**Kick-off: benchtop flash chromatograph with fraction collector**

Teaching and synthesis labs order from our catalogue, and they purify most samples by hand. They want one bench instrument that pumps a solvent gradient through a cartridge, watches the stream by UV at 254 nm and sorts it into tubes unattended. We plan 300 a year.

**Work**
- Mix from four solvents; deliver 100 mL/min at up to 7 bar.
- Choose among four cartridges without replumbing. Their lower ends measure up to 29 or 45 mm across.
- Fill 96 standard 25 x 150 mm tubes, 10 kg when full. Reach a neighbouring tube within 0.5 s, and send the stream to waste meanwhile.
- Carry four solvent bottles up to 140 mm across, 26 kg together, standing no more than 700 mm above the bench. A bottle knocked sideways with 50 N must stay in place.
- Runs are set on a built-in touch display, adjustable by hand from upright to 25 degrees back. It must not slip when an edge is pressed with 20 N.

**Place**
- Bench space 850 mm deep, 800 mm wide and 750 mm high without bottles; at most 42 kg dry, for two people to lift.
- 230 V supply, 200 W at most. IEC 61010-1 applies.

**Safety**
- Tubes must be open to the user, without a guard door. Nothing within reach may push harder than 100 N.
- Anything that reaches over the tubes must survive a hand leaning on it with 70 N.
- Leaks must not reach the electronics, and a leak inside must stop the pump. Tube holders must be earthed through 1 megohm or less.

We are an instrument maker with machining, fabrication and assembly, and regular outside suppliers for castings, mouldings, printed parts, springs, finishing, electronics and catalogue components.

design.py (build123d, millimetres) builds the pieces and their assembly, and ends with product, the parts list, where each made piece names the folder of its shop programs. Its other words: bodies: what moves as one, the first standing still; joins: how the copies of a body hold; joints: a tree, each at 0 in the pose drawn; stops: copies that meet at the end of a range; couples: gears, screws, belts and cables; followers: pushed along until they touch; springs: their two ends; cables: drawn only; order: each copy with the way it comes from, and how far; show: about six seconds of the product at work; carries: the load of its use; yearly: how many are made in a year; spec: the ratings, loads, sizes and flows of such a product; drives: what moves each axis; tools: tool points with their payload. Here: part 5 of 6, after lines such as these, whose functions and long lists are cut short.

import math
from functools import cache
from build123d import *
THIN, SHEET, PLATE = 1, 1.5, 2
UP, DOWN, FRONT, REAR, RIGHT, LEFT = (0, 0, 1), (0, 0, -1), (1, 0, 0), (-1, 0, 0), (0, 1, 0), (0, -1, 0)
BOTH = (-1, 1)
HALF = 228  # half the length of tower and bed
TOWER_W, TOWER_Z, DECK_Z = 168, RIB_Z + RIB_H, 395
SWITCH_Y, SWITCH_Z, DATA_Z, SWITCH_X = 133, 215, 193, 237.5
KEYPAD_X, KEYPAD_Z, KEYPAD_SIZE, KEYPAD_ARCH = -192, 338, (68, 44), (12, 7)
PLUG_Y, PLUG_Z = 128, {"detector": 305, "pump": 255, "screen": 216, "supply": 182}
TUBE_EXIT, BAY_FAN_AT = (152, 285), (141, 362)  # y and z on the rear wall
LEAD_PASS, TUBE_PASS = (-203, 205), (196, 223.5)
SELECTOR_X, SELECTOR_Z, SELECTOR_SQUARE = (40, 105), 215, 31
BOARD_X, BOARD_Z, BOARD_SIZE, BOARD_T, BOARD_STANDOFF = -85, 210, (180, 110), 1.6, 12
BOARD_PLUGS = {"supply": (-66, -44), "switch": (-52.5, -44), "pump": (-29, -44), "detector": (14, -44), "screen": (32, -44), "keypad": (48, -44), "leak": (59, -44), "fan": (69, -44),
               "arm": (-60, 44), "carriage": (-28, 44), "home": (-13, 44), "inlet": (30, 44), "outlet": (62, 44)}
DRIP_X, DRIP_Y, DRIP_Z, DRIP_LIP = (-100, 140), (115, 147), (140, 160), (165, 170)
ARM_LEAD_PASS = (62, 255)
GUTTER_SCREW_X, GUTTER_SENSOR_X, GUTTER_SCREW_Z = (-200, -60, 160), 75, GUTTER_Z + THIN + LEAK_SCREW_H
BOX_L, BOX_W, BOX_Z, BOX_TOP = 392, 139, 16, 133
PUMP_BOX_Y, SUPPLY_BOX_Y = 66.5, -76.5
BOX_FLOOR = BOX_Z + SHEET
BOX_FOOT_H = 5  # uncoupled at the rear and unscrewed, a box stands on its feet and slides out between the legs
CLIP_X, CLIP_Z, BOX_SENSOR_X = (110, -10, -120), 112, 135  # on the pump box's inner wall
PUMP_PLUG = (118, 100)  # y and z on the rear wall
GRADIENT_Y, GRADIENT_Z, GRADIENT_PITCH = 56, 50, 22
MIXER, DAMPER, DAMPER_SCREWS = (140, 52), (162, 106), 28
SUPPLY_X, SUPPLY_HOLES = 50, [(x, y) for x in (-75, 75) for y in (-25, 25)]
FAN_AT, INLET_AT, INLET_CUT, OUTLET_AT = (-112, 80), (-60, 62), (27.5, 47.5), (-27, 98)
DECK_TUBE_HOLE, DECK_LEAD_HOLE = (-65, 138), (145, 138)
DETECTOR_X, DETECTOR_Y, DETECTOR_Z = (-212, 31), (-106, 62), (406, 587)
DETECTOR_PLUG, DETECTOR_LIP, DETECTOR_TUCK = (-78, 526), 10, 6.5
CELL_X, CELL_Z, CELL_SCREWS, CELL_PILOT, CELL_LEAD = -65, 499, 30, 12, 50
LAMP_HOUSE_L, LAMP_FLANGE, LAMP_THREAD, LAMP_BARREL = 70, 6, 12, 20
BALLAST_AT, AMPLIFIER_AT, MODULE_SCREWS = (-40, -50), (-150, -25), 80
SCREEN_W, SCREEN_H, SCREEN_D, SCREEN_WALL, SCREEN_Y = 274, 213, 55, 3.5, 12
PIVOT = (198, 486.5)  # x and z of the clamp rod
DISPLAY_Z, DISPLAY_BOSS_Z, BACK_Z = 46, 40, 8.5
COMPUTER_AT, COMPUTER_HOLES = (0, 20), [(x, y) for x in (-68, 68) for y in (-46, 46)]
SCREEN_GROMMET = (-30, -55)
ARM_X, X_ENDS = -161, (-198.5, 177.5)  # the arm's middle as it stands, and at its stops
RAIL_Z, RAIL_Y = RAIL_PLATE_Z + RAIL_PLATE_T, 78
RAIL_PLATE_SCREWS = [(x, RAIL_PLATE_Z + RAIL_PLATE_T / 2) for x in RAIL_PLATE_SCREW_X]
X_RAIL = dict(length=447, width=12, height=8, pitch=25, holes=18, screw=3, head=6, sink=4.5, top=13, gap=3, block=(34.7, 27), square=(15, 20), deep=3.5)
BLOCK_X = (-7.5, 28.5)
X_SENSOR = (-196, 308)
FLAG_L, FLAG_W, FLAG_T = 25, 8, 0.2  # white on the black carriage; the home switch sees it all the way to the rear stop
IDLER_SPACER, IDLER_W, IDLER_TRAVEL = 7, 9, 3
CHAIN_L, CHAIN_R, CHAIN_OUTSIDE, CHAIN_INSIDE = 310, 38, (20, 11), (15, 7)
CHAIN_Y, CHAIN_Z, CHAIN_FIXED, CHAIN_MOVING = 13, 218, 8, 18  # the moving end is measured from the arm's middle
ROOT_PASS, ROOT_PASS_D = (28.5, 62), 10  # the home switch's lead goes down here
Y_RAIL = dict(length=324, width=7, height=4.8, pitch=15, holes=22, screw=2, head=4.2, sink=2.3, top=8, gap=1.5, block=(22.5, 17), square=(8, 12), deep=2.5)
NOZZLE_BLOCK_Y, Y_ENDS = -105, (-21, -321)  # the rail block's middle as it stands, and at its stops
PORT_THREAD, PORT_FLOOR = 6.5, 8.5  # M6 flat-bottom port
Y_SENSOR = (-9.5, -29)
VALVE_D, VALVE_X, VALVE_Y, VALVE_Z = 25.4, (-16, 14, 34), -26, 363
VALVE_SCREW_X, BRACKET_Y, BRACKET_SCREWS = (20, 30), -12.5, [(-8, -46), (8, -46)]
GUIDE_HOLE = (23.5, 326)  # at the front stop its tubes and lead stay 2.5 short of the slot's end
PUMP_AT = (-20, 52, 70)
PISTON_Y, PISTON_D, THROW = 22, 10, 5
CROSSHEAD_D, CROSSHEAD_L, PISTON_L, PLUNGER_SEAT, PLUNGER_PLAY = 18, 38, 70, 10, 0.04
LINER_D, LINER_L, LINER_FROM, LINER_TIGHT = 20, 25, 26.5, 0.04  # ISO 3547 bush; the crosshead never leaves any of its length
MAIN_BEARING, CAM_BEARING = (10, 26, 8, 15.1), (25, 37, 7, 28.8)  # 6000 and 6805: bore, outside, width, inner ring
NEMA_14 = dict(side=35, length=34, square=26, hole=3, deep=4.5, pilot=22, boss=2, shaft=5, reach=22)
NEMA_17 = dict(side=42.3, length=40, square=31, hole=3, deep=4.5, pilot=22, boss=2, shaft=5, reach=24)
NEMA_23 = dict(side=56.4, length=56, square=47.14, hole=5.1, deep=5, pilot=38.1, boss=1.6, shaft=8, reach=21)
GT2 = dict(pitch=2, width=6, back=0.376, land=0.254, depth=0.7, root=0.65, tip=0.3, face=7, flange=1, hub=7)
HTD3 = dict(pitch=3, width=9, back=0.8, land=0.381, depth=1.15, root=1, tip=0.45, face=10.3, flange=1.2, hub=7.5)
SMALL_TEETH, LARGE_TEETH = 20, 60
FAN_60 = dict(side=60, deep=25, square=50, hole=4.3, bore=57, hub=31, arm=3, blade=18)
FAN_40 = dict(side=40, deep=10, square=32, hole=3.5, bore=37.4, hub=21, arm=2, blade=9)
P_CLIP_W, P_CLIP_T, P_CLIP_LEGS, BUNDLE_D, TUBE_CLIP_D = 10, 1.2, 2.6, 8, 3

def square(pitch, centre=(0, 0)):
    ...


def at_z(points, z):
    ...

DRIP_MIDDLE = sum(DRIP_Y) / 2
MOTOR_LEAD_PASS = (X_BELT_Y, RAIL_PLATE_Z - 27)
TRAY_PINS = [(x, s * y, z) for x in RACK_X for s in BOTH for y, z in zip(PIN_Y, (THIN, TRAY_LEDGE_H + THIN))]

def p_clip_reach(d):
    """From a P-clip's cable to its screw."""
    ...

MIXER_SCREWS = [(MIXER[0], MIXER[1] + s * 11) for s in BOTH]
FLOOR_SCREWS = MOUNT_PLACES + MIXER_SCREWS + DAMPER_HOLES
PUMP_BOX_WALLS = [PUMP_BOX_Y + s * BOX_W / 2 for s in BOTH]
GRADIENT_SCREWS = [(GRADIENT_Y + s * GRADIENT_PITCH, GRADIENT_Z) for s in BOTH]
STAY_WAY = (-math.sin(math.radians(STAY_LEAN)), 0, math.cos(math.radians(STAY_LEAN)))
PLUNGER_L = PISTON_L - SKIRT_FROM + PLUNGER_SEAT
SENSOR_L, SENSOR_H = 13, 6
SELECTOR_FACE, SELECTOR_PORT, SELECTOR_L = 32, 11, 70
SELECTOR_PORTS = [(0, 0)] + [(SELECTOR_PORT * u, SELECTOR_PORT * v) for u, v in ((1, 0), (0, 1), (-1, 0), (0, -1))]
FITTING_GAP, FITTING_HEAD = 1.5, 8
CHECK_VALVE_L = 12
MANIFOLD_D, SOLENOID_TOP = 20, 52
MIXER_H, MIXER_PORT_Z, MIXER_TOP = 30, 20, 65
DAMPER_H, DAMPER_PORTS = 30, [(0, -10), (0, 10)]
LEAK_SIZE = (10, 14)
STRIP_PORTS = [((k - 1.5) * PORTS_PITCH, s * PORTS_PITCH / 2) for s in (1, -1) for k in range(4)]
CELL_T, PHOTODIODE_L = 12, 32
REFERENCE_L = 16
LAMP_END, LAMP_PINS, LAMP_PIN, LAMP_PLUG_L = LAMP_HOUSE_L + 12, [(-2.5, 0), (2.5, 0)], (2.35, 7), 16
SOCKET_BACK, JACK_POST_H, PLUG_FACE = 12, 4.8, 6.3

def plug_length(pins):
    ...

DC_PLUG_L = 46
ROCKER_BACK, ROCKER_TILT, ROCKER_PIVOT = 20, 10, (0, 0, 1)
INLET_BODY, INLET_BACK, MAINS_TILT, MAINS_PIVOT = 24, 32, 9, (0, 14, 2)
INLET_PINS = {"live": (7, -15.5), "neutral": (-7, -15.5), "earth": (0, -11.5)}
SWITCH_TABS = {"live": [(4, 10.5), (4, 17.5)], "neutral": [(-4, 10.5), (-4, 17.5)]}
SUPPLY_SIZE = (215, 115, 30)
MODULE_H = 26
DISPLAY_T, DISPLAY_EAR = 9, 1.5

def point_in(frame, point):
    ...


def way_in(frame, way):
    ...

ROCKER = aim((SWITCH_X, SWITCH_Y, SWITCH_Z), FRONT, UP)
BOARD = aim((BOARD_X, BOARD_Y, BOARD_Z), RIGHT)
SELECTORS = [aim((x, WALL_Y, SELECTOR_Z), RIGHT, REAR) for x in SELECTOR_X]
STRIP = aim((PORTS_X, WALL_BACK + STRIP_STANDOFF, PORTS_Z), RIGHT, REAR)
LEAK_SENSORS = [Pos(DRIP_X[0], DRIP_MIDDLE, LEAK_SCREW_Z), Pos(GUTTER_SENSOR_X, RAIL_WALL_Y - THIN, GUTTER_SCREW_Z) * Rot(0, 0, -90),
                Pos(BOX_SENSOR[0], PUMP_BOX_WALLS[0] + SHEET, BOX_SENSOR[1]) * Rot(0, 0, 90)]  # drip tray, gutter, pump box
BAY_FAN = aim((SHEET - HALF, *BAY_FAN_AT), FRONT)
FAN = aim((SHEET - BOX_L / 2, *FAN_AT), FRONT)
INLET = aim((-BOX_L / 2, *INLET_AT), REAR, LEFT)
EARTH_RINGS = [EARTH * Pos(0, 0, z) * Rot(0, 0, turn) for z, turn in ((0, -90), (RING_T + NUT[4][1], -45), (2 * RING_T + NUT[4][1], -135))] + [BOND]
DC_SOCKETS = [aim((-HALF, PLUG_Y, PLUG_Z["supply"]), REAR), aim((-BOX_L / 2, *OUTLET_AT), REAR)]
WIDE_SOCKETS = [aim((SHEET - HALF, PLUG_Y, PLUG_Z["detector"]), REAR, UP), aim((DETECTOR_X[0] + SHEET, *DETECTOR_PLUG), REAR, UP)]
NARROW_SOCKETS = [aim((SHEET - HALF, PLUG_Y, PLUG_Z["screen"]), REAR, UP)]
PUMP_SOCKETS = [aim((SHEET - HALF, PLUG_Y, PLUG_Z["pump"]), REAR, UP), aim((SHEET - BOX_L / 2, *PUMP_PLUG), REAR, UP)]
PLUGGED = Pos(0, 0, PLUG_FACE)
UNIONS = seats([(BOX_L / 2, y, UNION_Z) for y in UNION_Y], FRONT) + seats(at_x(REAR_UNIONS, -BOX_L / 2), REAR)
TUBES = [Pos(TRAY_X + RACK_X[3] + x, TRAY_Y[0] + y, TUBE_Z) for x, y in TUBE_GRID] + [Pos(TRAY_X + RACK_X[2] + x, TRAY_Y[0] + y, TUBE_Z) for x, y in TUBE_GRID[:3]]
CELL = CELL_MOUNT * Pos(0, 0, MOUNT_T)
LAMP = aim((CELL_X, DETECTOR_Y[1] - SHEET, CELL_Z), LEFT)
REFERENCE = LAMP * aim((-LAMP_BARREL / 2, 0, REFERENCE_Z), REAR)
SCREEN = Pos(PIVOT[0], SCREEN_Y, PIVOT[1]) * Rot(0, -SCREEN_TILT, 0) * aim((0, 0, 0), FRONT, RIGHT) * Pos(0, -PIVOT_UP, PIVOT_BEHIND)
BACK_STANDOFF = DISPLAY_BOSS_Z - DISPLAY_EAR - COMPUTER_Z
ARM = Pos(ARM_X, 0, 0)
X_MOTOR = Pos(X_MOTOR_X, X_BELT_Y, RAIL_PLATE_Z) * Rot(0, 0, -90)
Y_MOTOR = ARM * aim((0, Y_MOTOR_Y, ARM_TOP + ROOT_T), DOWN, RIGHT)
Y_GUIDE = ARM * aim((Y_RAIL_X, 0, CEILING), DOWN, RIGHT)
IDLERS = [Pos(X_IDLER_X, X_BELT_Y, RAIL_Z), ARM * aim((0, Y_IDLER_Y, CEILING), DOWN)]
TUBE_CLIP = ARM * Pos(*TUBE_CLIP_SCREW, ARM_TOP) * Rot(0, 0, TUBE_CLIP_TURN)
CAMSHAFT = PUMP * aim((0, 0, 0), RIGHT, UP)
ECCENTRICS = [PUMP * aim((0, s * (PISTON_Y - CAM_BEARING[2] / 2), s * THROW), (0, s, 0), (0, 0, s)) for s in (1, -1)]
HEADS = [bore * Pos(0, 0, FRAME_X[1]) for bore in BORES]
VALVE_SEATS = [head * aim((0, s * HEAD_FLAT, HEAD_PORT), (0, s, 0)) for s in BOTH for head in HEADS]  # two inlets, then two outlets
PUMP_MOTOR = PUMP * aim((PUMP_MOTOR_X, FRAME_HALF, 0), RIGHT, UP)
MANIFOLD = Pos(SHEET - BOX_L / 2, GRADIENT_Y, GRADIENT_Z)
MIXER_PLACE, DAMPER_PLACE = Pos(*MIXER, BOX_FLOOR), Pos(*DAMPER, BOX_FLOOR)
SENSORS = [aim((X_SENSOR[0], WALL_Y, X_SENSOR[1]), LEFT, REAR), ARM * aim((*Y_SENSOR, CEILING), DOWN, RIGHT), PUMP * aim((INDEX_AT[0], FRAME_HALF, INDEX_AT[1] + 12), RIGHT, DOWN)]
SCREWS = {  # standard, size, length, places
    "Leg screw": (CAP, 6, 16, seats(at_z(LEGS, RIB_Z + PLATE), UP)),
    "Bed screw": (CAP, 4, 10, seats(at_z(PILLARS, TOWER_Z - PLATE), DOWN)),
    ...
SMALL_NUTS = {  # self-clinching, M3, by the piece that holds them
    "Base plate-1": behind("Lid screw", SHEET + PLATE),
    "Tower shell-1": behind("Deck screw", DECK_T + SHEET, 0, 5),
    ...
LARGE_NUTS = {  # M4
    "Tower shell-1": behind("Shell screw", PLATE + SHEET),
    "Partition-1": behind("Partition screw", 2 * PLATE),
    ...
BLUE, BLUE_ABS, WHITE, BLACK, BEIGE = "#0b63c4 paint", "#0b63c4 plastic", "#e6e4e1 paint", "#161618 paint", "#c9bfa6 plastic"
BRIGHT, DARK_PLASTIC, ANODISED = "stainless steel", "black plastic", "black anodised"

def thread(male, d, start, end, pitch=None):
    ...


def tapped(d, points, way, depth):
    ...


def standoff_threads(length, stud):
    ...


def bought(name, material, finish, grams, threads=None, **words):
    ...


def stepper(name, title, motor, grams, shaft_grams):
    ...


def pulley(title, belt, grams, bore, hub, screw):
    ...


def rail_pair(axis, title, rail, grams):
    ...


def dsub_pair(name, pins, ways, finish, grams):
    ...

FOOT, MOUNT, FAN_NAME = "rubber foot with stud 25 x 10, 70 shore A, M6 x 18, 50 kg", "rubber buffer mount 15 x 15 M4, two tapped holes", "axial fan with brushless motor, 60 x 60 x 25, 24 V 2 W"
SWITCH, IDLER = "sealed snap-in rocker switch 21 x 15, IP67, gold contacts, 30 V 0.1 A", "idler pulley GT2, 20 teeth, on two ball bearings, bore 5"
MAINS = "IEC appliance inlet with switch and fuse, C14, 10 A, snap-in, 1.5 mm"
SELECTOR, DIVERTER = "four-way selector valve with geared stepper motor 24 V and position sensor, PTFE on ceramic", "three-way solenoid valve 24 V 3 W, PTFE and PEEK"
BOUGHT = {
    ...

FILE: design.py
    "Deck grommet": bought("rubber grommet for a 20 mm hole, 20 x 15, 3 mm panel", "rubber", "black rubber", 2.2, flexible=True),
    "Cell grommet": bought("rubber grommet for an 8 mm hole, 8 x 5, 1.5 mm panel", "rubber", "black rubber", 0.5, flexible=True),
    "Screen standoff": bought("brass standoff M3 x 28, male and female", "brass", "brass", 6, standoff_threads(BACK_STANDOFF, 6)),
    "Jack post": bought("D-sub jack post M3", "brass", "nickel", 0.8, standoff_threads(JACK_POST_H, 5)),
    "Selector": bought(SELECTOR, "steel", "dark grey paint", 520, tapped(3, at_z(square(SELECTOR_SQUARE), 0), DOWN, 5)),
    "Selector rotor": bought(SELECTOR, "steel", "steel", 35),
    **dsub_pair("Wide", 25, "25 ways", BEIGE, (14, 45)),
    **dsub_pair("Narrow", 9, "9 ways", DARK_PLASTIC, (7, 25)),
    **dsub_pair("Pump", 15, "15 ways, shell A", DARK_PLASTIC, (10, 32)),
    "Power socket": bought("round panel socket M16, 3 poles, 24 V 10 A, keyed", "zinc alloy", "nickel", 16, [thread(True, 16, (0, 0, 0), (0, 0, -11), 1), thread(True, 16, (0, 0, 2), (0, 0, 9), 1)]),
    "Socket nut": bought("panel nut M16 x 1, 19 across flats", "brass", "nickel", 2.8, [thread(False, 16, (0, 0, 0), (0, 0, 3), 1)]),
    "Power plug": bought("round cable plug M16, 3 poles, 24 V 10 A, keyed", "pa66 and brass", DARK_PLASTIC, 18, [thread(False, 16, (0, 0, 3), (0, 0, 9), 1)]),
    "Drain washer": bought("flat PTFE washer 10.2 x 15 x 1.5", "PTFE", "white plastic", 0.3),
    "Drain elbow": bought("stainless elbow M10 x 1, bore 7, for 10 mm hose", "stainless steel", "nickel", 30, [thread(True, 10, (0, 0, 0), (0, 0, -10))]),
    "Test tube": bought("test tube 25 x 150", "glass", "clear", 27, prop=True),
    "Tray pin": bought("self-clinching pilot pin 4 x 6, flush head, for stainless sheet", "stainless steel", BRIGHT, 0.5),
    "Power supply": bought("enclosed power supply 24 V 200 W, 8.8 A, 215 x 115 x 30", "aluminium", "aluminium", 660, tapped(4, at_z(SUPPLY_HOLES, 0), UP, 4)),
    "Mains inlet": bought(MAINS, "pa6", DARK_PLASTIC, 27),
    "Mains rocker": bought(MAINS, "pc", DARK_PLASTIC, 1.5),
    "Earth terminal": bought("ring terminal M4 for 1.5 mm2", "copper", "zinc steel", 1.3),
    "Fan": bought(FAN_NAME, "pbt, glass-filled", DARK_PLASTIC, 38),
    "Fan rotor": bought(FAN_NAME, "pbt, glass-filled, on a steel ring magnet", "dark grey plastic", 26),
    "Gradient valves": bought("manifold with four solenoid valves 24 V 3 W, PTFE and PEEK", "steel and PEEK", BEIGE, 380, tapped(4, [(0, y - GRADIENT_Y, 0) for y, _ in GRADIENT_SCREWS], FRONT, 8)),
    "Mixer": bought("static mixer with pressure sensor 0 to 10 bar and relief valve 8 bar, stainless 316", "stainless steel 316", BRIGHT, 280, tapped(4, [(0, y - MIXER[1], 0) for _, y in MIXER_SCREWS], UP, 8)),
    "Pulse damper": bought("diaphragm pulse damper 0.2 mL per bar, 10 bar, stainless 316 and PTFE", "stainless steel 316", BRIGHT, 260, tapped(4, [(s * DAMPER_SCREWS / 2, 0, 0) for s in BOTH], UP, 8)),
    "Union": bought("bulkhead union M8 x 1 for 3.2 mm tube, stainless 316", "stainless steel 316", BRIGHT, 12, [thread(True, 8, (0, 0, 0), (0, 0, -12), 1)]),
    **{side + " mount plate": bought(MOUNT, "zinc steel", "zinc steel", 2.3, tapped(4, [(0, 0, 0)], UP, 4)) for side in ("Lower", "Upper")},
    "Mount rubber": bought(MOUNT, "rubber, 55 shore a", "black rubber", 2.4, flexible=True),
    "Spring pin": bought("slotted spring pin ISO 8752 3 x 24", "spring steel", "blackened steel", 0.8),
    "Piston seal": bought("spring-energised PTFE rod seal 10 x 15 x 4, with a stainless 316 spring", "PTFE", "white plastic", 0.7, flexible=True),
    "Crosshead liner": bought(f"wrapped composite bush {CROSSHEAD_D} x {LINER_D} x {LINER_L}, ISO 3547", "mild steel strip with sintered bronze and PTFE lining", "steel", 11),
    "Plunger": bought(f"ground and polished zirconia plunger {PISTON_D} x {PLUNGER_L}", "zirconia ceramic", "white plastic", 28),
    "Valve washer": bought("flat PTFE washer 10.2 x 14 x 1", "PTFE", "white plastic", 0.16),
    **{f"{name} valve": bought(f"ball check valve M10 x 1 for 3.2 mm tube, flow {way} its thread, ruby and stainless 316", "stainless steel 316", BRIGHT, 18, [thread(True, 10, (0, 0, 0), (0, 0, -7.5))])
       for name, way in (("Inlet", "toward"), ("Outlet", "from"))},
    "Index spot": bought("self-adhesive matt black dot, 10 across", "polyester", DARK_PLASTIC, 0.02),
    "Home flag": bought(f"self-adhesive matt white label, {FLAG_L} x {FLAG_W}", "polyester", "white plastic", 0.05),
    **stepper("Pump motor", "hybrid stepper motor 56 x 56, 1.8 degrees, 2 A, 1.2 N m", NEMA_23, 700, 29),
    **stepper("X motor", "hybrid stepper motor 42 x 40, 1.8 degrees, 1.5 A, 0.42 N m", NEMA_17, 280, 9),
    **stepper("Y motor", "hybrid stepper motor 35 x 34, 1.8 degrees, 0.8 A, 0.18 N m", NEMA_14, 170, 8),
    "Pump pulley": pulley("timing pulley HTD 3M, 20 teeth, bore 8", HTD3, 10, 8, 16, 3),
    "Cam pulley": pulley("timing pulley HTD 3M, 60 teeth, bore 10", HTD3, 98, 10, 33, 5),
    "Axis pulley": pulley("timing pulley GT2, 20 teeth, bore 5", GT2, 6, 5, 16, 3),
    "Pump belt": bought("timing belt HTD 3M, 9 wide, endless, 300 long", "rubber", "black rubber", 6, flexible=True),
    "X belt": bought("timing belt GT2, 6 wide, endless, 860 long", "rubber", "black rubber", 7, flexible=True),
    "Y belt": bought("timing belt GT2, 6 wide, endless, 800 long", "rubber", "black rubber", 6.5, flexible=True),
    "Idler": bought(IDLER, "aluminium", "aluminium", 3),
    "Idler bearing": bought(IDLER, "steel", "steel", 1.3),
    "Optical sensor": bought("reflective optical switch 5 V", "polycarbonate", DARK_PLASTIC, 0.8),
    **rail_pair("X", "profile rail and carriage miniature 12, standard, 447 long, 2.84 kN", X_RAIL, (290, 34)),
    **rail_pair("Y", "profile rail and carriage miniature 7, standard, 324 long, 0.98 kN", Y_RAIL, (71, 10)),
    "Stop sleeve": bought("brass spacer sleeve 2.2 x 5 x 5", "brass", "brass", 0.7),
    "Chain bracket": bought("end bracket with tie tongue for a drag chain, 7 x 15 inside", "pa66", DARK_PLASTIC, 1.5),
    "Nozzle fitting": bought("flat-bottom fitting M6 with ferrule for 3.2 mm tube, PEEK and ETFE", "PEEK", BEIGE, 0.8, [thread(True, 6, (0, 0, FITTING_GAP), (0, 0, 1 - PORT_THREAD))]),
    "Valve coil": bought(DIVERTER, "steel and copper", "#8fb9cf paint", 60),
    "Valve head": bought(DIVERTER, "PEEK", "#a88659 plastic", 20, tapped(3, [(x, BRACKET_Y - VALVE_Y, 0) for x in VALVE_SCREW_X], LEFT, 6)),
    "Valve cap": bought(DIVERTER, "stainless steel 316", BRIGHT, 10),
    "Flow cell": bought("preparative UV flow cell, quartz and stainless 316, 0.3 mm path", "stainless steel 316", BRIGHT, 130, [thread(False, 12, (0, 0, CELL_T), (0, 0, CELL_T - 5), 1)]),
    "Photodiode head": bought("UV photodiode head with 254 nm filter, M12 x 1", "aluminium", BLACK, 25, [thread(True, 12, (0, 0, 0), (0, 0, -4), 1)]),
    "Reference head": bought("UV reference photodiode with 254 nm filter, M6", "aluminium", BLACK, 5, [thread(True, 6, (0, 0, 0), (0, 0, -4))]),
    "Lens": bought("plano-convex lens 8 across, f 15, fused silica", "glass", "clear", 0.3),
    "Lamp": bought("low-pressure mercury lamp 254 nm 4 W, with M12 x 1 base and two pins", "quartz and ceramic", "white plastic", 12, [thread(True, 12, (0, 0, LAMP_HOUSE_L), (0, 0, LAMP_HOUSE_L - 10))]),
    "Lamp plug": bought("push-on plug for two pins at 5 mm, 600 V 2 A, with sprung contacts", "PBT and phosphor bronze", "white plastic", 3.5),

    "Lamp ballast": bought("potted lamp ballast 24 V 6 W", "resin", DARK_PLASTIC, 180, tapped(3, [(0, s * MODULE_SCREWS / 2, 0) for s in BOTH], UP, 6)),
    "Amplifier": bought("two-channel ratio amplifier module for photodiodes, 24 V 2 W, with serial link", "aluminium", "aluminium", 160, tapped(3, [(0, s * MODULE_SCREWS / 2, 0) for s in BOTH], UP, 6)),
    "Display": bought("10.4 inch touch display 8 W", "glass and steel", "#1b1b1f plastic", 620),
    "Computer": bought("3.5 inch single-board computer 24 V 12 W with heat sink", "FR4 and aluminium", "aluminium", 330, tapped(3, at_z(COMPUTER_HOLES, 0), UP, 6)),
    "Clamp washer": bought("large washer ISO 7093 M6, 6.4 x 18 x 1.6", "stainless steel", BRIGHT, 2.8),
    "Bottle strap": bought("polyester webbing strap with cam buckle, 20 x 1 x 1300", "polyester", DARK_PLASTIC, 25, flexible=True),
    "Clamp knob": bought("three-lobe knob 28, M6 threaded bush", "pa6 and brass", DARK_PLASTIC, 8, tapped(6, [(0, 0, 0)], UP, 17)),
}


def many(name, count=None):
    return [f"{name}-{k + 1}" for k in range(count or len(SCREWS[name][3]))]


def ones(*names):
    return [name + "-1" for name in names]


def pairs(first, second, kind):
    return [[a, b, kind] for a, b in zip(first, second * len(first) if len(second) == 1 else second)]


# ---------------------------------------------------------------- axes

X_RANGE, Y_RANGE = [x - ARM_X for x in X_ENDS], [NOZZLE_BLOCK_Y - y for y in Y_ENDS]
BELT_RATIO = 360 / (SMALL_TEETH * GT2["pitch"])
CLAMP_AT = [PIVOT[0], SCREEN_Y, PIVOT[1]]
# The slots are 68 long, and lift and tilt worked in turn take the screen from 30 degrees to upright. The ranges are what each does alone,
# until the housing meets the shelf, the stays or the front panel
LIFT_RANGE, TILT_RANGE = [0, 26], [-5.6, 6.8]

BODIES = {
    "frame": ["Base plate-1"],
    "carriage": ones("Arm carriage", "Home flag", "Belt clamp", "Root plate", "Lead bush", "Arm", "Y motor", "Y rail", "Y belt", "Y idler screw", "Valve bracket", "Guide grommet", "Valve coil", "Valve head", "Valve cap", "Chain mast",
                     "Tube clip", "Tube clip screw")
    + [name + "-2" for name in ("Idler post", "Idler spacer", "Idler bearing", "Idler washer", "Optical sensor", "Sensor screw", "Chain bracket")]
    + many("X block", 2) + many("Stop sleeve", 2) + many("Y motor screw", 4) + many("Dowel", 4) + many("Chain screw")[2:]
    + [copy for name in ("Block screw", "Clamp screw", "Root screw", "Mast screw", "Arm screw", "Y rail screw", "Stop screw", "Bracket screw", "Valve screw") for copy in many(name)],
    "nozzle": ones("Y block", "Nozzle block", "Nozzle", "Nozzle fitting") + many("Nozzle screw"),
    "x rotor": ones("X motor shaft", "Axis pulley", "Axis pulley screw"),
    "y rotor": ["Y motor shaft-1", "Axis pulley-2", "Axis pulley screw-2"],
    "x idler": ["Idler-1"],
    "y idler": ["Idler-2"],
    "camshaft": ones("Camshaft", "Cam pulley", "Cam pulley screw", "Index spot") + [copy for name in ("Main bearing inner", "Eccentric", "Spring pin", "Cam bearing inner") for copy in many(name, 2)],
    "pump rotor": ones("Pump motor shaft", "Pump pulley", "Pump pulley screw"),
    **{f"cam ring {k}": [f"Cam bearing outer-{k}"] for k in (1, 2)},
    **{f"piston {k}": [f"Piston-{k}", f"Plunger-{k}"] for k in (1, 2)},
    "outlet rotor": ["Selector rotor-1"],
    "inlet rotor": ["Selector rotor-2"],
    "fan rotor": ["Fan rotor-1"],
    "bay fan rotor": ["Bay fan rotor-1"],
    "rocker": ["Rocker-1"],
    "mains rocker": ["Mains rocker-1"],
    "clamp": ones("Clamp rod", "Dome nut", "Clamp knob", "Spacer tube") + many("Slot bush", 2) + many("Clamp washer", 2),
    "screen": ones("Screen housing", "Screen back", "Display", "Computer", "Grommet") + many("Screen insert", 4) + many("Screen standoff", 4) + many("Screen back screw") + many("Computer screw"),
}


def joint(name, kind, on, moves, place, way=UP, **words):
    return {"name": name, "type": kind, "on": on, "moves": moves, "at": point_in(place, (0, 0, 0)), "axis": way_in(place, way), **words}


JOINTS = [
    joint("arm", "slide", "frame", "carriage", ARM * Pos(sum(BLOCK_X) / 2, RAIL_Y, RAIL_Z + 6), FRONT, range=X_RANGE),
    joint("nozzle", "slide", "carriage", "nozzle", Y_GUIDE * Pos(NOZZLE_BLOCK_Y, 0, 3), REAR, range=Y_RANGE),
    joint("x motor", "hinge", "frame", "x rotor", X_MOTOR),
    joint("y motor", "hinge", "carriage", "y rotor", Y_MOTOR),
    joint("x idler", "hinge", "frame", "x idler", IDLERS[0] * Pos(0, 0, IDLER_SPACER + IDLER_W / 2)),
    joint("y idler", "hinge", "carriage", "y idler", IDLERS[1] * Pos(0, 0, IDLER_SPACER + IDLER_W / 2)),
    joint("pump", "hinge", "frame", "camshaft", CAMSHAFT),
    joint("pump motor", "hinge", "frame", "pump rotor", PUMP_MOTOR),
    *[joint(f"cam ring {k + 1}", "hinge", "camshaft", f"cam ring {k + 1}", place * Pos(0, 0, CAM_BEARING[2] / 2)) for k, place in enumerate(ECCENTRICS)],
    *[joint(f"piston {k + 1}", "slide", "frame", f"piston {k + 1}", place, range=[-THROW, THROW]) for k, place in enumerate(HEADS)],
    *[joint(f"{name} selector", "hinge", "frame", f"{name} rotor", place, range=[0, 270]) for name, place in zip(("outlet", "inlet"), SELECTORS)],
    joint("fan", "hinge", "frame", "fan rotor", FAN * Pos(0, 0, 10)),
    joint("bay fan", "hinge", "frame", "bay fan rotor", BAY_FAN * Pos(0, 0, 4)),
    joint("power", "hinge", "frame", "rocker", ROCKER * Pos(ROCKER_PIVOT), RIGHT, range=[0, 2 * ROCKER_TILT], holds_by=["Rocker-1", "Power switch-1"]),
    joint("mains", "hinge", "frame", "mains rocker", INLET * Pos(MAINS_PIVOT), RIGHT, range=[0, 2 * MAINS_TILT], holds_by=["Mains rocker-1", "Mains inlet-1"]),
    joint("screen lift", "slide", "frame", "clamp", Pos(CLAMP_AT), STAY_WAY, range=LIFT_RANGE, holds_by=["Slot bush-1", "Screen stand-1"]),
    joint("screen tilt", "hinge", "clamp", "screen", Pos(CLAMP_AT), RIGHT, range=TILT_RANGE, holds_by=["Slot bush-1", "Screen back-1"]),
]

# ---------------------------------------------------------------- order of assembly


def put(copies, way=UP, travel=30):
    return {"put": [copies] if isinstance(copies, str) else copies, "from": list(way), "travel": travel}


def put_along(copies, *path):
    return {"put": [copies] if isinstance(copies, str) else copies, "path": [list(move) for move in path]}


def fit(copies, places, travel=30):
    """Each copy goes in along the z of its place; those of one direction go together."""
    ways = [way_in(place, UP) for place in places]
    return [put([copy for copy, own in zip(copies, ways) if own == way], way, travel) for k, way in enumerate(ways) if way not in ways[:k]]


def drive(name, first=0, last=None, travel=None):
    _, _, length, places = SCREWS[name]
    return fit(many(name)[first:last], places[first:last], travel or length + 2)


def screw_rail(name, covered, blocks, shift):
    """The blocks are pushed along for the screws that they cover."""
    (step,) = drive(name)
    hidden = [many(name)[k] for k in covered]
    return [{**step, "put": [copy for copy in many(name) if copy not in hidden]}, {**step, "put": hidden, "aside": dict.fromkeys(blocks, shift)}]


def group(name, first, *steps):
    return {"group": name, "steps": [{"put": [first] if isinstance(first, str) else first}, *steps]}


CLINCHED = [(f"{name} clinch nut-{k + 1}", *seat) for name, nuts in (("Small", SMALL_NUTS), ("Large", LARGE_NUTS))
            for k, seat in enumerate((host, place) for host, places in nuts.items() for place in places)]


def clinch(host):
    return fit(*zip(*[(copy, place) for copy, own, place in CLINCHED if own == host]), 4)


def wound(belt):
    return {"put": [belt], "in_place": "wound"}


def idler(k, way):
    copy = lambda name: f"{name}-{k}"
    return [put(copy("Idler spacer"), way), put([copy("Idler bearing"), copy("Idler")], way), put(copy("Idler post"), way), put(copy("Idler washer"), -Vector(way), 10)]


def sensor(k, way):
    return [put(f"Optical sensor-{k}", way, 10), *drive("Sensor screw", k - 1, k)]


INTO_SCREEN = way_in(SCREEN, DOWN)
BOX_WAY = ((0, 0, BOX_FOOT_H - BOX_Z), (450, 0, 0))
TRAY_PIN_SETS = [many("Tray pin", 2 * len(TRAY_PINS))[k * len(TRAY_PINS):][:len(TRAY_PINS)] for k in (0, 1)]
ORDER = [
    *[group(f"piston {k}", f"Piston-{k}", put(f"Plunger-{k}", FRONT, 30)) for k in (1, 2)],
    *[group(f"cam {k}", f"Eccentric-{k}", put([f"Cam bearing inner-{k}", f"Cam bearing outer-{k}"], way, 10)) for k, way in ((1, RIGHT), (2, LEFT))],
    *[group(f"head {k}", f"Pump head-{k}", put(f"Piston seal-{k}", REAR, 20), put(f"Guide bush-{k}", REAR, 16),
            put(f"Valve washer-{k}", DOWN, 10), put(f"Inlet valve-{k}", DOWN, 10), put(f"Valve washer-{k + 2}", UP, 10), put(f"Outlet valve-{k}", UP, 10)) for k in (1, 2)],
    group("cam pulley", "Cam pulley-1", put("Index spot-1", LEFT, 10)),
    group("pump block", "Pump frame-1", put(many("Crosshead liner", 2), FRONT, 40),
          put("@cam 1", UP, 50), put("@cam 2", UP, 50), put("Camshaft-1", RIGHT, 92), put(many("Spring pin", 2), UP, 45),
          put(["Main bearing inner-2", "Main bearing outer-2"], LEFT, 10), put(["Main bearing inner-1", "Main bearing outer-1"], RIGHT, 34),
          put("@piston 1", FRONT, 50), put("@piston 2", FRONT, 50), put(many("Piston spring", 2), FRONT, 55), put("@head 1", FRONT, 30), put("@head 2", FRONT, 30), *drive("Head screw"),
          *sensor(3, RIGHT), put("@cam pulley", RIGHT), put("Cam pulley screw-1", UP, 15)),
    group("pump", "Pump cradle-1",
          put(many("Upper mount plate", 4) + many("Mount rubber", 4) + many("Lower mount plate", 4), DOWN, 10), *drive("Upper mount screw"),
          put(["Pump motor-1", "Pump motor shaft-1"], LEFT), *drive("Pump motor screw"), put(many("Pump motor nut", 4), RIGHT, 10), put("Pump pulley-1", RIGHT), put("Pump pulley screw-1", UP, 10),
          put("@pump block", UP, 45), put(many("Frame washer", 4), DOWN, 5), *drive("Frame screw"), wound("Pump belt-1")),
    group("pump tub", "Pump box-1", put("Pump box front-1", FRONT, 10), put("Pump box rear-1", REAR, 10)),
    group("pump box", "@pump tub",
          put_along("Gradient valves-1", (15, 0, 0), (0, 0, 100)), *drive("Manifold screw"), put_along("Pump socket-2", (10, 0, 0), (0, 0, 55)), put(many("Jack post", 10)[8:], REAR, 10),
          put(many("Union", 2), FRONT, 15), put(many("Union nut", 2), REAR, 15), put(many("Union", 4)[2:], REAR, 15), put(many("Union nut", 4)[2:], FRONT, 15),
          put("Leak sensor-3", UP, 120), *drive("Leak sensor screw", 2), put("Mixer-1", UP, 120), put("Pulse damper-1", UP, 120), put("@pump", UP, 120),
          put(many("Sealing washer", len(FLOOR_SCREWS)), DOWN, 5), *drive("Mixer screw"), *drive("Damper screw"), *drive("Lower mount screw"),
          put(many("Bundle clip", 3), UP, 45), *drive("Clip screw"), put(many("Clip washer", 3), RIGHT, 10), put(many("Clip nut", 3), RIGHT, 10), put(many("Box foot", 8)[:4], DOWN, 5)),
    group("supply box", "Supply box-1",
          put("Earth stud-1", DOWN, 17), *[put(copy, UP, 120) for copy in ("Earth terminal-1", "Earth nut-1", "Earth terminal-2", "Earth terminal-3", "Earth lock nut-1")],
          put(["Fan-1", "Fan rotor-1"], UP, 90), *drive("Fan screw"), put(many("Fan nut", 4), FRONT, 10),
          put(["Mains inlet-1", "Mains rocker-1"], REAR, 35), put("Power socket-2", REAR, 18), put("Socket nut-2", FRONT, 18), put("Power supply-1", UP, 120), *drive("Supply screw"), put(many("Box foot", 8)[4:], DOWN, 5)),
    group("y drive", "Root plate-1", put("Lead bush-1", UP, 10), put(["Y motor-1", "Y motor shaft-1"], UP), put(many("Y motor screw", 4), DOWN, 10), put("Axis pulley-2", DOWN), put("Axis pulley screw-2", RIGHT, 10)),
    group("arm", "Arm-1",
          put(["Y rail-1", "Y block-1"], DOWN, 20), *screw_rail("Y rail screw", [5], ["Y block-1"], [0, 40, 0]), put(many("Stop sleeve", 2), DOWN, 20), *drive("Stop screw"), *sensor(2, DOWN),
          *idler(2, DOWN), *drive("Y idler screw"), put(many("Dowel", 2), UP, 10), put("@y drive", UP), *drive("Arm screw"), wound("Y belt-1")),
    group("carriage", "Arm carriage-1", put(many("Dowel", 4)[2:], UP, 10), put("Home flag-1", RIGHT, 10)),
    group("chain guide", "Chain guide-1", *clinch("Chain guide-1"), put("Chain bracket-1", UP, 10), *drive("Chain screw", 0, 2)),
    group("chain mast", "Chain mast-1", put("Chain bracket-2", UP, 10), *drive("Chain screw", 2)),
    group("x axis", "Rail plate-1",
          put(["X rail-1", *many("X block", 2)], UP, 10), *screw_rail("X rail screw", [1, 2, 3, 4], many("X block", 2), [150, 0, 0]), put(["X motor-1", "X motor shaft-1"], DOWN), *drive("X motor screw"),
          put("Axis pulley-1", UP, 20), put("Axis pulley screw-1", LEFT, 10), *idler(1, UP), *drive("X idler screw"), wound("X belt-1"),
          put("@carriage", UP, 15), *drive("Block screw"), put_along("Belt clamp-1", (0, 2, 0), (60, 0, 0), (0, 0, 15)), *drive("Clamp screw")),
    group("board", "Board carrier-1", *clinch("Board carrier-1"), put(many("Board standoff", 6), LEFT, 14), put("Controller board-1", RIGHT, 20), *drive("Board screw")),
    group("drip tray", "Drip tray-1", put("Drip tray end-1", REAR, 10), put("Drip tray end-2", FRONT, 10), put("Leak sensor-1", UP, 25), *drive("Leak sensor screw", 0, 1)),
    group("gutter", "Gutter-1", put("Gutter end-1", REAR, 10), put("Gutter end-2", FRONT, 10)),
    group("rail wall", "Rail wall-1", *clinch("Rail wall-1"), put("Wall grommet-2", RIGHT, 10), put("Wall grommet-3", REAR, 10),
          put("@gutter", LEFT, 10), *drive("Gutter screw"), put("Leak sensor-2", UP, 25), *drive("Leak sensor screw", 1, 2), put("@chain guide", LEFT, 10), *drive("Guide screw")),
    *[group(f"lid {k}", f"Box lid-{k}", *clinch(f"Box lid-{k}")) for k in (1, 2)],
    group("partition", "Partition-1", *clinch("Partition-1"), put(ones("Lead grommet", "Wall grommet"), LEFT, 10),
          put(["Selector-1", "Selector rotor-1"], LEFT, 45), put(["Selector-2", "Selector rotor-2"], LEFT, 45), *drive("Selector screw"), *sensor(1, LEFT),
          put(many("Strip standoff", 2), RIGHT, 10), *drive("Standoff screw"), put("Port strip-1", RIGHT, 10), *drive("Strip screw"),
          put("@x axis", LEFT), put(many("Rail plate washer", len(RAIL_PLATE_SCREWS)), RIGHT, 5), *drive("Rail plate screw")),
    group("shell", "Tower shell-1", *clinch("Tower shell-1"), put(["Buffer-1"], FRONT, 10), put(["Buffer-2"], REAR, 10), put("Front panel-1", FRONT, 10), put(many("Panel screw", 4), REAR, 12)),
    group("side cover", "Side cover-1", *clinch("Side cover-1"), put("Keypad-1", RIGHT, 5)),
    group("inner bed", "Inner bed-1", put(many("Bed pillar", 4), DOWN, 45)),
    group("outer bed", "Outer bed-1", put(many("Bed pillar", 8)[4:], DOWN, 45)),
    group("bed", "Sump-1", put("Sump end-1", RIGHT, 10), put("Drain end-1", LEFT, 10), put("Drain boss-1", LEFT, 10), put("@inner bed", UP, 45), put("@outer bed", UP, 45)),
    group("shelf", "Shelf-1", put("Shelf end-1", REAR, 10), put("Shelf end-2", FRONT, 10)),
    *[group(f"tray {k}", f"Tray-{k}", put(pins, DOWN, 8)) for k, pins in enumerate(TRAY_PIN_SETS, 1)],
    group("nozzle", "Nozzle block-1", put("Nozzle-1", DOWN, 10), put("Nozzle fitting-1", REAR, 10)),
    group("valve", "Valve bracket-1", put("Guide grommet-1", RIGHT, 10), put(ones("Valve coil", "Valve head", "Valve cap"), LEFT, 45), *drive("Valve screw")),
    group("lamp house", "Lamp house-1", put("Lens-1", RIGHT, 6), put("Reference head-1", REAR, 6)),
    group("optics", "Detector side-1", put("Cell grommet-1", RIGHT, 10), put("Cell mount-1", RIGHT, 10), put("@lamp house", LEFT, 10), *drive("Lamp screw"), put("Lamp-1", LEFT, 55), put("Lamp plug-1", LEFT, 10),
          put("Flow cell-1", RIGHT, 10), *drive("Cell screw"), put("Photodiode head-1", RIGHT, 10)),
    group("detector", "Detector chassis-1", *clinch("Detector chassis-1"), put(ones("Lamp ballast", "Amplifier"), UP, 180), *drive("Module screw"), put_along("Wide socket-2", (10, 0, 0), (0, 0, 90)), put(many("Jack post", 4)[2:], REAR, 10),
          put("Detector cover-1", UP, 180), *drive("Detector cover screw", 0, 3)),
    group("stand", "Screen stand-1", *clinch("Screen stand-1")),
    group("deck", "Deck-1", put(many("Deck grommet", 2), UP, 10), put("@stand", UP, 10), *drive("Stand screw"), put(many("Thick post", 2), LEFT, 20), *drive("Post bolt"), put(many("Post nut", 2), RIGHT, 12),
          put(many("Detector foot", 4), UP, 10), put("@detector", UP, 200), *drive("Detector foot screw"), put(many("Thin post", 2), UP, 10), *drive("Post screw")),
    group("screen back", "Screen back-1", put("Computer-1", way_in(SCREEN, UP), 10), *drive("Computer screw"), put("Grommet-1", INTO_SCREEN, 10)),
    group("screen", "Screen housing-1", put(many("Screen insert", 4), INTO_SCREEN, 50), put("Display-1", INTO_SCREEN, 50), put(many("Screen standoff", 4), INTO_SCREEN, 50),
          put("@screen back", INTO_SCREEN, 35), *drive("Screen back screw"), put("Spacer tube-1", INTO_SCREEN, 20)),
    *[group(f"rack {k}", f"Rack frame-{k}", put([f"Rack guide-{k}", f"Rack floor-{k}"], FRONT, 85), *([put(tubes, UP, 108)] if tubes else []))
      for k, tubes in enumerate(([], [], many("Test tube", len(TUBES))[12:], many("Test tube", 12), [], [], [], []), 1)],

    {"put": ["Base plate-1"]}, *clinch("Base plate-1"), put("Bonding stud-1", UP, 14), put("Earth terminal-4", DOWN, 14), put("Earth lock nut-2", DOWN, 14),
    put(many("Bed rib", 2), UP, 25), put(many("Leg", 4), DOWN, 10), *drive("Leg screw"), *drive("Rib screw", travel=30), put(many("Foot stud", 4) + many("Foot", 4), DOWN, 20), put(many("Rib plug", 2), RIGHT, 12),
    put("@board", UP, 30), *drive("Carrier screw"),
    put("@rail wall", UP, 160), *drive("Wall foot screw"), put_along("@partition", (0, 0, 3), (0, 25, 0), (0, 0, 160)), *drive("Partition screw"), *drive("Wall head screw"),
    put_along("@drip tray", (0, 0, 22), (0, 70, 0)), put_along(many("Drip tray screw"), (0, 0, 40), (0, 70, 0)),
    put("@arm", UP, 30), *drive("Root screw"), put_along("@chain mast", (0, 0, 2), (0, -30, 0), (40, 0, 0)), *drive("Mast screw"),
    put("@shell", LEFT, 560), *[put_along(copy, (0, 20, 0), (-6 * s, 0, 0), (0, 0, 270)) for copy, s in zip(many("Partition seal", 2), BOTH)], *drive("Shell screw", travel=30), put("Rear grommet-1", FRONT, 10),
    put_along(["Bay fan-1", "Bay fan rotor-1"], (8, 0, 0), (0, 50, 0)), *drive("Bay fan screw"), put(many("Bay fan nut", 4), FRONT, 10),
    put(["Wide socket-1", "Narrow socket-1", "Pump socket-1"], FRONT, 10), put(many("Jack post", 8)[:2] + many("Jack post", 8)[4:], REAR, 10), put("Power socket-1", REAR, 18), put("Socket nut-1", FRONT, 16),
    put(["Power switch-1", "Rocker-1"], FRONT, 30), put("Data socket-1", FRONT, 30),
    put_along("Hatch cover-1", (0, 6, 0), (0, 0, 25), (0, 60, 0)), *drive("Hatch screw"), put("@side cover", RIGHT, 25), *drive("Cover screw"),
    put_along("@bed", (0, 0, 45), (0, -400, 0)), *drive("Bed screw", travel=35), put("Drain washer-1", LEFT, 5), put("Drain elbow-1", LEFT, 15),
    put("@lid 1", DOWN, 20), put("@lid 2", DOWN, 20), *drive("Lid screw"),
    put_along("@pump box", *BOX_WAY), *drive("Box screw", 0, 5), put_along("@supply box", *BOX_WAY), *drive("Box screw", 5),
    put("@nozzle", DOWN, 15), *drive("Nozzle screw", travel=30), put("@valve", UP, 90), *drive("Bracket screw"), put("Tube clip-1", UP, 10), *drive("Tube clip screw"),
    put("@deck", UP, 30), *drive("Deck screw"),
    put("Slot bush-1", RIGHT, 10), put("Slot bush-2", LEFT, 10), put("@screen", way_in(SCREEN, UP), 60),
    put("Clamp rod-1", RIGHT, 305), put("Clamp washer-1", LEFT, 20), put("Clamp washer-2", RIGHT, 12), put("Dome nut-1", RIGHT, 10), put("Clamp knob-1", LEFT, 20),
    put("@shelf", UP, 10), put(many("Shelf rod", 4), UP, 45), put("Bottle plate-1", UP, 10), *drive("Bottle plate screw"), *[wound(copy) for copy in many("Bottle strap", 4)],
    put_along("@optics", (0, 0, -DETECTOR_TUCK - 1), (0, 110, 0)), *drive("Detector cover screw", 3), *drive("Cell mount screw"),
    put(many("Ring plate", 3), UP, 10), put(many("Narrow ring", 2) + many("Wide ring", 2), UP, 10),
    put_along("@tray 1", (0, 0, 40), (0, -400, 0)), *[put_along(f"@rack {k}", (0, 0, 80), (0, -400, 0)) for k in range(1, 5)], put("@tray 2", UP, 40), *[put(f"@rack {k}", UP, 80) for k in range(5, 9)],
    put(many("Wide plug", 2) + ones("Narrow plug") + many("Pump plug", 2) + many("Power plug", 2), REAR, 12),
]

# ---------------------------------------------------------------- leads and tubes


def lead(d, finish, *corners, bend=None):
    """A run through corners, each rounded; a fourth number is a corner's own radius. A name among them gives the body that carries those after it."""
    body, marks, through = "frame", [], []
    for corner in corners:
        if isinstance(corner, str):
            body = corner
        else:
            marks.append((body, Vector(corner[:3]), corner[3] if len(corner) > 3 else bend or 3.6 * d))
    runs = [b - a for (_, a, _), (_, b, _) in zip(marks, marks[1:])]
    for k, (body, point, radius) in enumerate(marks):
        before, after = runs[max(k - 1, 0)], runs[min(k, len(runs) - 1)]
        room = min(before.length / (1 if k == 1 else 2), after.length / (1 if k == len(runs) - 1 else 2))
        reach = min(radius * math.tan(math.radians(before.get_angle(after)) / 2), room)
        for run, shift in ((before, -reach), (after, reach)):
            entry = [body, [round(v, 2) for v in point + run.normalized() * shift], [round(v, 4) for v in run.normalized()]]
            if not through or math.dist(entry[1], through[-1][1]) > 0.5:
                through.append(entry)
    return {"d": d, "finish": finish, "through": through}


def on_board(plug, y, along=0):
    x, face, z = point_in(BOARD, (*BOARD_PLUGS[plug], BOARD_T))
    return (x + along, y, z), (x + along, face, z)


def beside(centre, reach, angle):
    """A place in a bundle."""
    return centre[0] + reach * math.cos(math.radians(angle)), centre[1] + reach * math.sin(math.radians(angle))


def through_partition(angle, wet_y, plug, dry_y):
    x, z = LEAD_PASS if angle is None else beside(LEAD_PASS, 5.4, angle)
    return (x, wet_y, z), (x, dry_y, z), *on_board(plug, dry_y)


def through_rail_wall(reach, angle, *ys):
    x, z = beside(ARM_LEAD_PASS, reach, angle)
    return [(x, y, z) for y in ys]


def through_clips(reach, angle, first=0):
    """Rearward along the pump box's inner wall, well clear of the pulleys."""
    y, z = beside((PUMP_BOX_WALLS[0] + SHEET + P_CLIP_T + BUNDLE_D / 2, CLIP_Z), reach, angle)
    return (CLIP_X[first] + 22, y, z), (CLIP_X[-1] - 20, y, z)


def on_arm(*points):
    return [(ARM_X + x, y, z) for x, y, z in points]


def into_screen(x):
    u, v = SCREEN_GROMMET
    return "screen", point_in(SCREEN, (u + x, v, -20)), point_in(SCREEN, (u + x, v, 27)), point_in(SCREEN, (u + x, COMPUTER_AT[1] - 51, 27))


def plug_end(socket, pins):
    return point_in(socket * PLUGGED, (0, 0, plug_length(pins)))


def socket_back(socket, along=0):
    return point_in(socket, (along, 0, -SOCKET_BACK))


def terminal(k, z):
    x, y = SUPPLY_X - SUPPLY_SIZE[0] / 2 + 7, SUPPLY_BOX_Y + 9.5 * k
    return (x, y, z), (x, y, BOX_FLOOR + 16)


def at_inlet(tab, behind_tab=0):
    return point_in(INLET, (*tab, -INLET_BACK - behind_tab))


def at_ring(k, beyond=0):
    return point_in(EARTH_RINGS[k], (17 + beyond, 0, 2))


CHAIN_LOW = CHAIN_Z + CHAIN_OUTSIDE[1] / 2
CHAIN_HIGH = CHAIN_LOW + 2 * CHAIN_R
CHAIN_LANES = {"waste": (-5.7, 0), "eluent": (-2.3, 0), "valve": (1.9, -1.3), "home": (1.9, 1.3), "motor": (5.4, 0)}  # across the chain, and toward the middle of its bend


def chain_bend(y, inward=0):
    """The chain's U where it stands. It rolls half as far as the arm, so all that lies in the chain keeps its length."""
    r = CHAIN_R - inward
    x = (CHAIN_FIXED + ARM_X + CHAIN_MOVING + math.pi * CHAIN_R - CHAIN_L) / 2 - r
    return (x, y, CHAIN_LOW + inward, r), (x, y, CHAIN_HIGH - inward, r)


def through_chain(line, start, end):
    """From x = start on the chain's guide to x = end beyond its mast."""
    side, inward = CHAIN_LANES[line]
    y = CHAIN_Y + side
    return (start, y, CHAIN_LOW + inward), *chain_bend(y, inward), "carriage", *on_arm((end, y, CHAIN_HIGH - inward))


def round_rail_wall(line, s):
    """A tube's way from the wet bay to the chain: under the X motor, and outside the rail wall's return."""
    x = TUBE_PASS[0] + s * 1.8
    return (x, 126, TUBE_PASS[1]), *through_chain(line, x, 45)


def out_of_slot(angle, inside_y, end_y):
    """Out through the slot and the valve bracket's grommet."""
    x, z = beside(GUIDE_HOLE, 1.87, angle)
    return on_arm((x, inside_y, z), (x, end_y, z))


def behind_tower(side, union):
    """From a union on the pump box's rear wall, in a loose loop, into the tower."""
    (y, z), (x, union_y, union_z), out = TUBE_EXIT, point_in(UNIONS[union], (0, 0, 14)), -275 - 8 * side
    return (x, union_y, union_z), (out, union_y, union_z, 40), (out, y + 2.5 * side, 150, 40), (out, y + 2.5 * side, z, 30), (-150, y + 2.5 * side, z)


def in_tube_clip(along):
    return point_in(TUBE_CLIP, (-p_clip_reach(TUBE_CLIP_D), -along, TUBE_CLIP_D / 2 + P_CLIP_T))


def selector_tube(selector, port, strip_port):
    start, end = point_in(SELECTORS[selector], (*SELECTOR_PORTS[port], SELECTOR_FACE + 9)), point_in(STRIP, (*STRIP_PORTS[strip_port], 0))
    y = (144, 131)[selector]
    return lead(HOSE, CLEAR_TUBE, start, (start[0], 159, start[2]), (end[0], y, 325), (end[0], y, end[2]), end)


HOSE, CLEAR_TUBE, WIRE, GREY_WIRE, EARTH_WIRE = 3.2, "clear", "black rubber", "#77736e plastic", "#9bb83a plastic"
MAINS_WIRES = (("live", "#6b4226 plastic", 1), ("neutral", "#2a5db0 plastic", 2))
CHECK_VALVE_ENDS = [point_in(seat, (0, 0, 1 + CHECK_VALVE_L)) for seat in VALVE_SEATS]
MIXER_Z = BOX_FLOOR + MIXER_PORT_Z
DAMPER_ENDS = [point_in(DAMPER_PLACE, (*port, DAMPER_H + 6)) for port in DAMPER_PORTS]
MOTOR_SIDE, MODULE_TOP = NEMA_14["side"] / 2, DETECTOR_Z[0] + SHEET + MODULE_H

# Rails: mains, 100 to 240 V, through the inlet's 4 A fuse and two-pole switch to the supply; 24 V 8.8 A from it, through the board's 4 A fuse and its soft-start
# transistor Q1 (3.4 A with everything on); 5 V 1 A from the board's converter. There is no brake and no stop button.
# The sealed front rocker, plug "switch", carries only Q1's gate current, 0.2 mA, and cuts all but the supply.
# X motor, 1.5 A: driver A1, plug "carriage". Y motor, 0.8 A: driver A2, plug "arm". Pump motor, set to 1.5 A: driver A3, plug "pump".
# Selectors, 0.6 A each, with their position sensors: drivers A4 and A5, plugs "inlet" and "outlet".
# Diverter: Q2, plug "arm". Gradient valves: Q3 to Q6, plug "pump"; 0.13 A each.
# X home: plug "home". Y home: plug "arm". Pump index and pressure: plug "pump". Keys: plug "keypad". All on 5 V.
# Leak sensors, on 5 V and one input that stops the pump and shuts the gradient valves: drip tray and gutter, plug "leak"; pump box, plug "pump".
# Detector, 0.35 A, and screen, 0.85 A: 24 V and a serial link each, plugs "detector" and "screen".
# Bay fan, 0.05 A: plug "fan". The supply's fan, 0.08 A: the third core of plug "supply".
# Each 24 V lead that leaves the board has a resettable fuse of its own, and no two of the board's plugs are alike.
CABLES = [
    # in the supply box
    *[lead(2.5, colour, at_inlet(INLET_PINS[pole]), at_inlet(INLET_PINS[pole], 14), at_inlet(SWITCH_TABS[pole][0], 14), at_inlet(SWITCH_TABS[pole][0])) for pole, colour, _ in MAINS_WIRES],
    *[lead(2.5, colour, at_inlet(SWITCH_TABS[pole][1]), at_inlet(SWITCH_TABS[pole][1], 40), *terminal(k, 80)) for pole, colour, k in MAINS_WIRES],
    lead(2.5, EARTH_WIRE, at_inlet(INLET_PINS["earth"]), at_inlet(INLET_PINS["earth"], 28), at_ring(0, 28), at_ring(0)),
    lead(2.5, EARTH_WIRE, at_ring(1), at_ring(1, 14), *terminal(3, 62)),
    lead(2.5, EARTH_WIRE, at_ring(2), at_ring(2, 14), (-150, -95, 30), (-70, -110, 60), (100, -100, 70), (100, -70, 90), (-130, -40, 110), at_ring(3, 18), at_ring(3)),
    lead(4, WIRE, point_in(DC_SOCKETS[1], (0, 0, -14)), (-140, *OUTLET_AT), *terminal(-2, OUTLET_AT[1])),
    lead(3, WIRE, point_in(FAN, (0, FAN_60["side"] / 2, 12)), (-182.5, FAN_AT[0], 122), (-155, -60, 122), (-155, OUTLET_AT[0], OUTLET_AT[1] + 3), point_in(DC_SOCKETS[1], (0, 3, -14))),
    # in the pump box
    lead(4, WIRE, socket_back(PUMP_SOCKETS[1], 5), (-160, 118, 105), (-150, 100, 118), (-108, 60, 118), (-108, 60, 98.2)),
    lead(3, WIRE, socket_back(PUMP_SOCKETS[1], 1), (-166, 118, 101), (-166, 92, 120), (-184.5, 67, 120), point_in(MANIFOLD, (MANIFOLD_D / 2, 11, SOLENOID_TOP))),
    lead(2.5, WIRE, point_in(MIXER_PLACE, (0, 0, MIXER_TOP)), (*MIXER, 114), *through_clips(2.75, 64), (-140, 70, 112), (-160, 118, 97), socket_back(PUMP_SOCKETS[1], -3)),
    lead(2.5, WIRE, point_in(SENSORS[2], (SENSOR_L, 0, 3)), (2, 99, 55), (45, 99, 55), (45, 99, 100), (20, 50, 100), *through_clips(2.75, 0, 1), (-137, 70, 108), (-160, 118, 94), socket_back(PUMP_SOCKETS[1], -6)),
    lead(2.5, WIRE, point_in(LEAK_SENSORS[2], (LEAK_SIZE[0] / 2, 0, 5)), *through_clips(2.75, -64), (-141, 70, 105), (-160, 118, 91), socket_back(PUMP_SOCKETS[1], -9)),
    # behind the machine
    lead(6, GREY_WIRE, point_in(DC_SOCKETS[0], (0, 0, DC_PLUG_L)), (-320, PLUG_Y, 182), (-365, 70, 110), (-360, -10, 30), (-300, *OUTLET_AT), point_in(DC_SOCKETS[1], (0, 0, DC_PLUG_L)), bend=60),
    lead(6.5, GREY_WIRE, plug_end(PUMP_SOCKETS[0], 15), (-310, PLUG_Y, 255), (-385, 90, 150), (-385, 70, 10), (-290, *PUMP_PLUG), plug_end(PUMP_SOCKETS[1], 15), bend=80),
    lead(7, BEIGE, plug_end(WIDE_SOCKETS[1], 25), (-305, *DETECTOR_PLUG), (-355, -66, 450), (-372, -45, 270), (-290, -10, 225), (-400, 40, 215), (-335, PLUG_Y, 305), plug_end(WIDE_SOCKETS[0], 25), bend=120),
    lead(5, WIRE, plug_end(NARROW_SOCKETS[0], 9), (-330, PLUG_Y, 216), (-400, 90, 110), (-340, 10, 70), (-295, -40, 200), (-285, -113, 402), (-200, -113, 402), (-135, -113, 468), (-40, -113, 402),
         (110, -113, 402), (150, -40, 440), *into_screen(-4), bend=70),
    # in the tower
    lead(4, WIRE, point_in(DC_SOCKETS[0], (0, 0, -14)), (-174, PLUG_Y, 182), (-174, 158, 190), *through_partition(280, 158, "supply", 78)),
    lead(3, WIRE, point_in(ROCKER, (0, 0, -ROCKER_BACK)), (185, SWITCH_Y, SWITCH_Z), (130, 118, 277), (-165, 118, 277), (-170, 136, 215), *through_partition(0, 136, "switch", 78)),
    lead(4, WIRE, socket_back(PUMP_SOCKETS[0]), (-174, PLUG_Y, 255), (-174, 158, 240), *through_partition(80, 158, "pump", 82)),
    lead(3, WIRE, socket_back(NARROW_SOCKETS[0], -7), *through_partition(40, PLUG_Y, "screen", 86)),
    lead(3, WIRE, socket_back(WIDE_SOCKETS[0]), (-190, PLUG_Y, 305), (-190, 144, 270), *through_partition(120, 144, "detector", 86)),
    lead(3, WIRE, (KEYPAD_X, TOWER_W, KEYPAD_Z), (KEYPAD_X, 149, KEYPAD_Z), *through_partition(None, 149, "keypad", 89)),
    lead(3, WIRE, point_in(SENSORS[0], (12, 0, 0)), (X_SENSOR[0] - 12, 120, X_SENSOR[1]), *through_partition(160, 120, "home", 82)),
    lead(3, WIRE, point_in(LEAK_SENSORS[0], (LEAK_SIZE[0] / 2, 0, 5)), (DRIP_X[0] + LEAK_SIZE[0] / 2, DRIP_MIDDLE, 180), (-150, 152, 180), *through_partition(240, 152, "leak", 89)),
    lead(2.5, WIRE, point_in(LEAK_SENSORS[1], (LEAK_SIZE[0] / 2, 0, 5)), (GUTTER_SENSOR_X, 21, 225), *through_rail_wall(2.7, -10, 14, 42), (76, 60, 273), (-23, 78, 273), *on_board("leak", 78, 3)),
    lead(2.5, WIRE, point_in(BAY_FAN, (0, -FAN_40["side"] / 2, 5)), (5 + SHEET - HALF, BAY_FAN_AT[0], 322), (-209, 140, 300), *through_partition(200, 140, "fan", 92)),

    lead(4, WIRE, point_in(X_MOTOR, (0, -NEMA_17["side"] / 2, -27)), (150, *MOTOR_LEAD_PASS), (80, 85, 266), (15, 85, 254), *on_board("carriage", 85)),
    lead(4, WIRE, (SELECTOR_X[0] - 21, 84, SELECTOR_Z), (-10, 84, SELECTOR_Z), *on_board("outlet", 84)),
    lead(4, WIRE, (SELECTOR_X[1], 80, SELECTOR_Z + 21), (SELECTOR_X[1], 80, 255), (60, 80, 240), (10, 80, 240), *on_board("inlet", 80)),
    lead(4, BEIGE, (SWITCH_X - ROCKER_BACK, SWITCH_Y, DATA_Z), (180, SWITCH_Y, DATA_Z), (*DECK_LEAD_HOLE, 270), (*DECK_LEAD_HOLE, 425), (140, 40, 405), (160, -12, 406), *into_screen(4), bend=20),
    lead(3, WIRE, "screen", *[point_in(SCREEN, p) for p in ((73, COMPUTER_AT[1], 15), (100, COMPUTER_AT[1], 15), (100, COMPUTER_AT[1], DISPLAY_Z - DISPLAY_T))]),
    # to the arm: a bought drag chain, 7 x 15 inside, R38 and 310 long, and in it three leads and two tubes; none bends tighter than 9.5 diameters
    lead(CHAIN_OUTSIDE[1], DARK_PLASTIC, (CHAIN_FIXED, CHAIN_Y, CHAIN_LOW), *chain_bend(CHAIN_Y), "carriage", *on_arm((CHAIN_MOVING, CHAIN_Y, CHAIN_HIGH))),
    lead(4, WIRE, *on_board("arm", 96, -6)[::-1], (8, 96, 246), *through_rail_wall(1.9, 180, 55, 10), *through_chain("motor", 48, 44), *on_arm((43, 28, 358), (MOTOR_SIDE, 28, 358))),
    lead(2.5, WIRE, *on_board("arm", 91, 0)[::-1], (8, 91, 250), *through_rail_wall(2.7, 70, 60, 5), *through_chain("home", 48, 46),
         *on_arm((46, 22, 368), (*ROOT_PASS, 368), (*ROOT_PASS, 321), (33, 90, 321), (-11, 90, 330), (-11, Y_SENSOR[1] + SENSOR_L, 330))),
    lead(2.5, WIRE, *on_board("arm", 91, 6)[::-1], (8, 91, 242), *through_rail_wall(2.7, -80, 60, 14), *through_chain("valve", 58, 41),
         *on_arm((41, 22, 325)), *out_of_slot(210, 14, -32), *on_arm((22, -46, 348), (6, -56, VALVE_Z), (6, VALVE_Y - VALVE_D / 2 + 0.3, VALVE_Z))),
    # in the detector; the three leads to its side lie in loops that let it come out 160
    lead(4, WIRE, socket_back(WIDE_SOCKETS[1]), (-150, *DETECTOR_PLUG), (-150, -45, 480), (-150, -45, MODULE_TOP)),
    lead(3, WIRE, (AMPLIFIER_AT[0] + 28, -50, 420), (BALLAST_AT[0] - 22, -50, 420)),
    lead(3, WIRE, (*BALLAST_AT, MODULE_TOP), (*BALLAST_AT, 460), (10, -60, 500), (-10, -85, 565), (CELL_X, -85, CELL_Z), point_in(LAMP, (0, 0, LAMP_END + LAMP_PLUG_L)), bend=20),
    lead(3, WIRE, (-150, 0, MODULE_TOP), (-150, 0, 465), (-110, -85, 465), (-85, -85, CELL_Z - CELL_LEAD), (-100, -10, CELL_Z - CELL_LEAD), (CELL_X, 10, CELL_Z - CELL_LEAD),
         (CELL_X, 75, CELL_Z - CELL_LEAD), (CELL_X + 18, 130, CELL_Z - CELL_LEAD), (CELL_X, 130, CELL_Z), point_in(CELL, (0, 0, CELL_T + PHOTODIODE_L))),
    lead(3, WIRE, point_in(REFERENCE, (0, 0, REFERENCE_L)), point_in(REFERENCE, (0, 0, 40)), (-130, 28, 565), (-190, 20, 535), (-132, 10, 475), (-132, 10, MODULE_TOP), bend=20),
    # solvent: inlet valves, pump, mixer, damper, inlet selector, cartridge ports, outlet selector, flow cell, diverter, then nozzle or waste
    *[lead(HOSE, CLEAR_TUBE, point_in(MANIFOLD, (MANIFOLD_D + 6, s * 40, 0)), (-156, GRADIENT_Y + s * 40, GRADIENT_Z), (-156, PUMP_AT[1] + s * 13, 23), (*end[:2], 23), end) for s, end in zip((1, -1), CHECK_VALVE_ENDS[:2])],
    *[lead(HOSE, CLEAR_TUBE, end, (*end[:2], 114), (102, MIXER[1] + s * 9, 114), (102, MIXER[1] + s * 9, MIXER_Z), point_in(MIXER_PLACE, (-21, s * 9, MIXER_PORT_Z))) for s, end in zip((1, -1), CHECK_VALVE_ENDS[2:])],
    lead(HOSE, CLEAR_TUBE, point_in(MIXER_PLACE, (0, 23, MIXER_PORT_Z)), (MIXER[0], 87, MIXER_Z), (MIXER[0], 87, 80), (*DAMPER_ENDS[0][:2], 80), DAMPER_ENDS[0]),
    lead(HOSE, CLEAR_TUBE, DAMPER_ENDS[1], (*DAMPER_ENDS[1][:2], 118), (165, 2, 116), *through_clips(2.4, 135), point_in(UNIONS[2], (0, 0, -34)), point_in(UNIONS[2], (0, 0, -12))),
    lead(HOSE, CLEAR_TUBE, *behind_tower(-1, 2), (-125, 150, 295), (-90, 164, 295), (60, 164, 295), (SELECTOR_X[1], 164, SELECTOR_Z), point_in(SELECTORS[1], (0, 0, SELECTOR_FACE + 9))),
    *[selector_tube(1, k + 1, k) for k in range(4)],
    *[selector_tube(0, k + 1, k + 4) for k in range(4)],
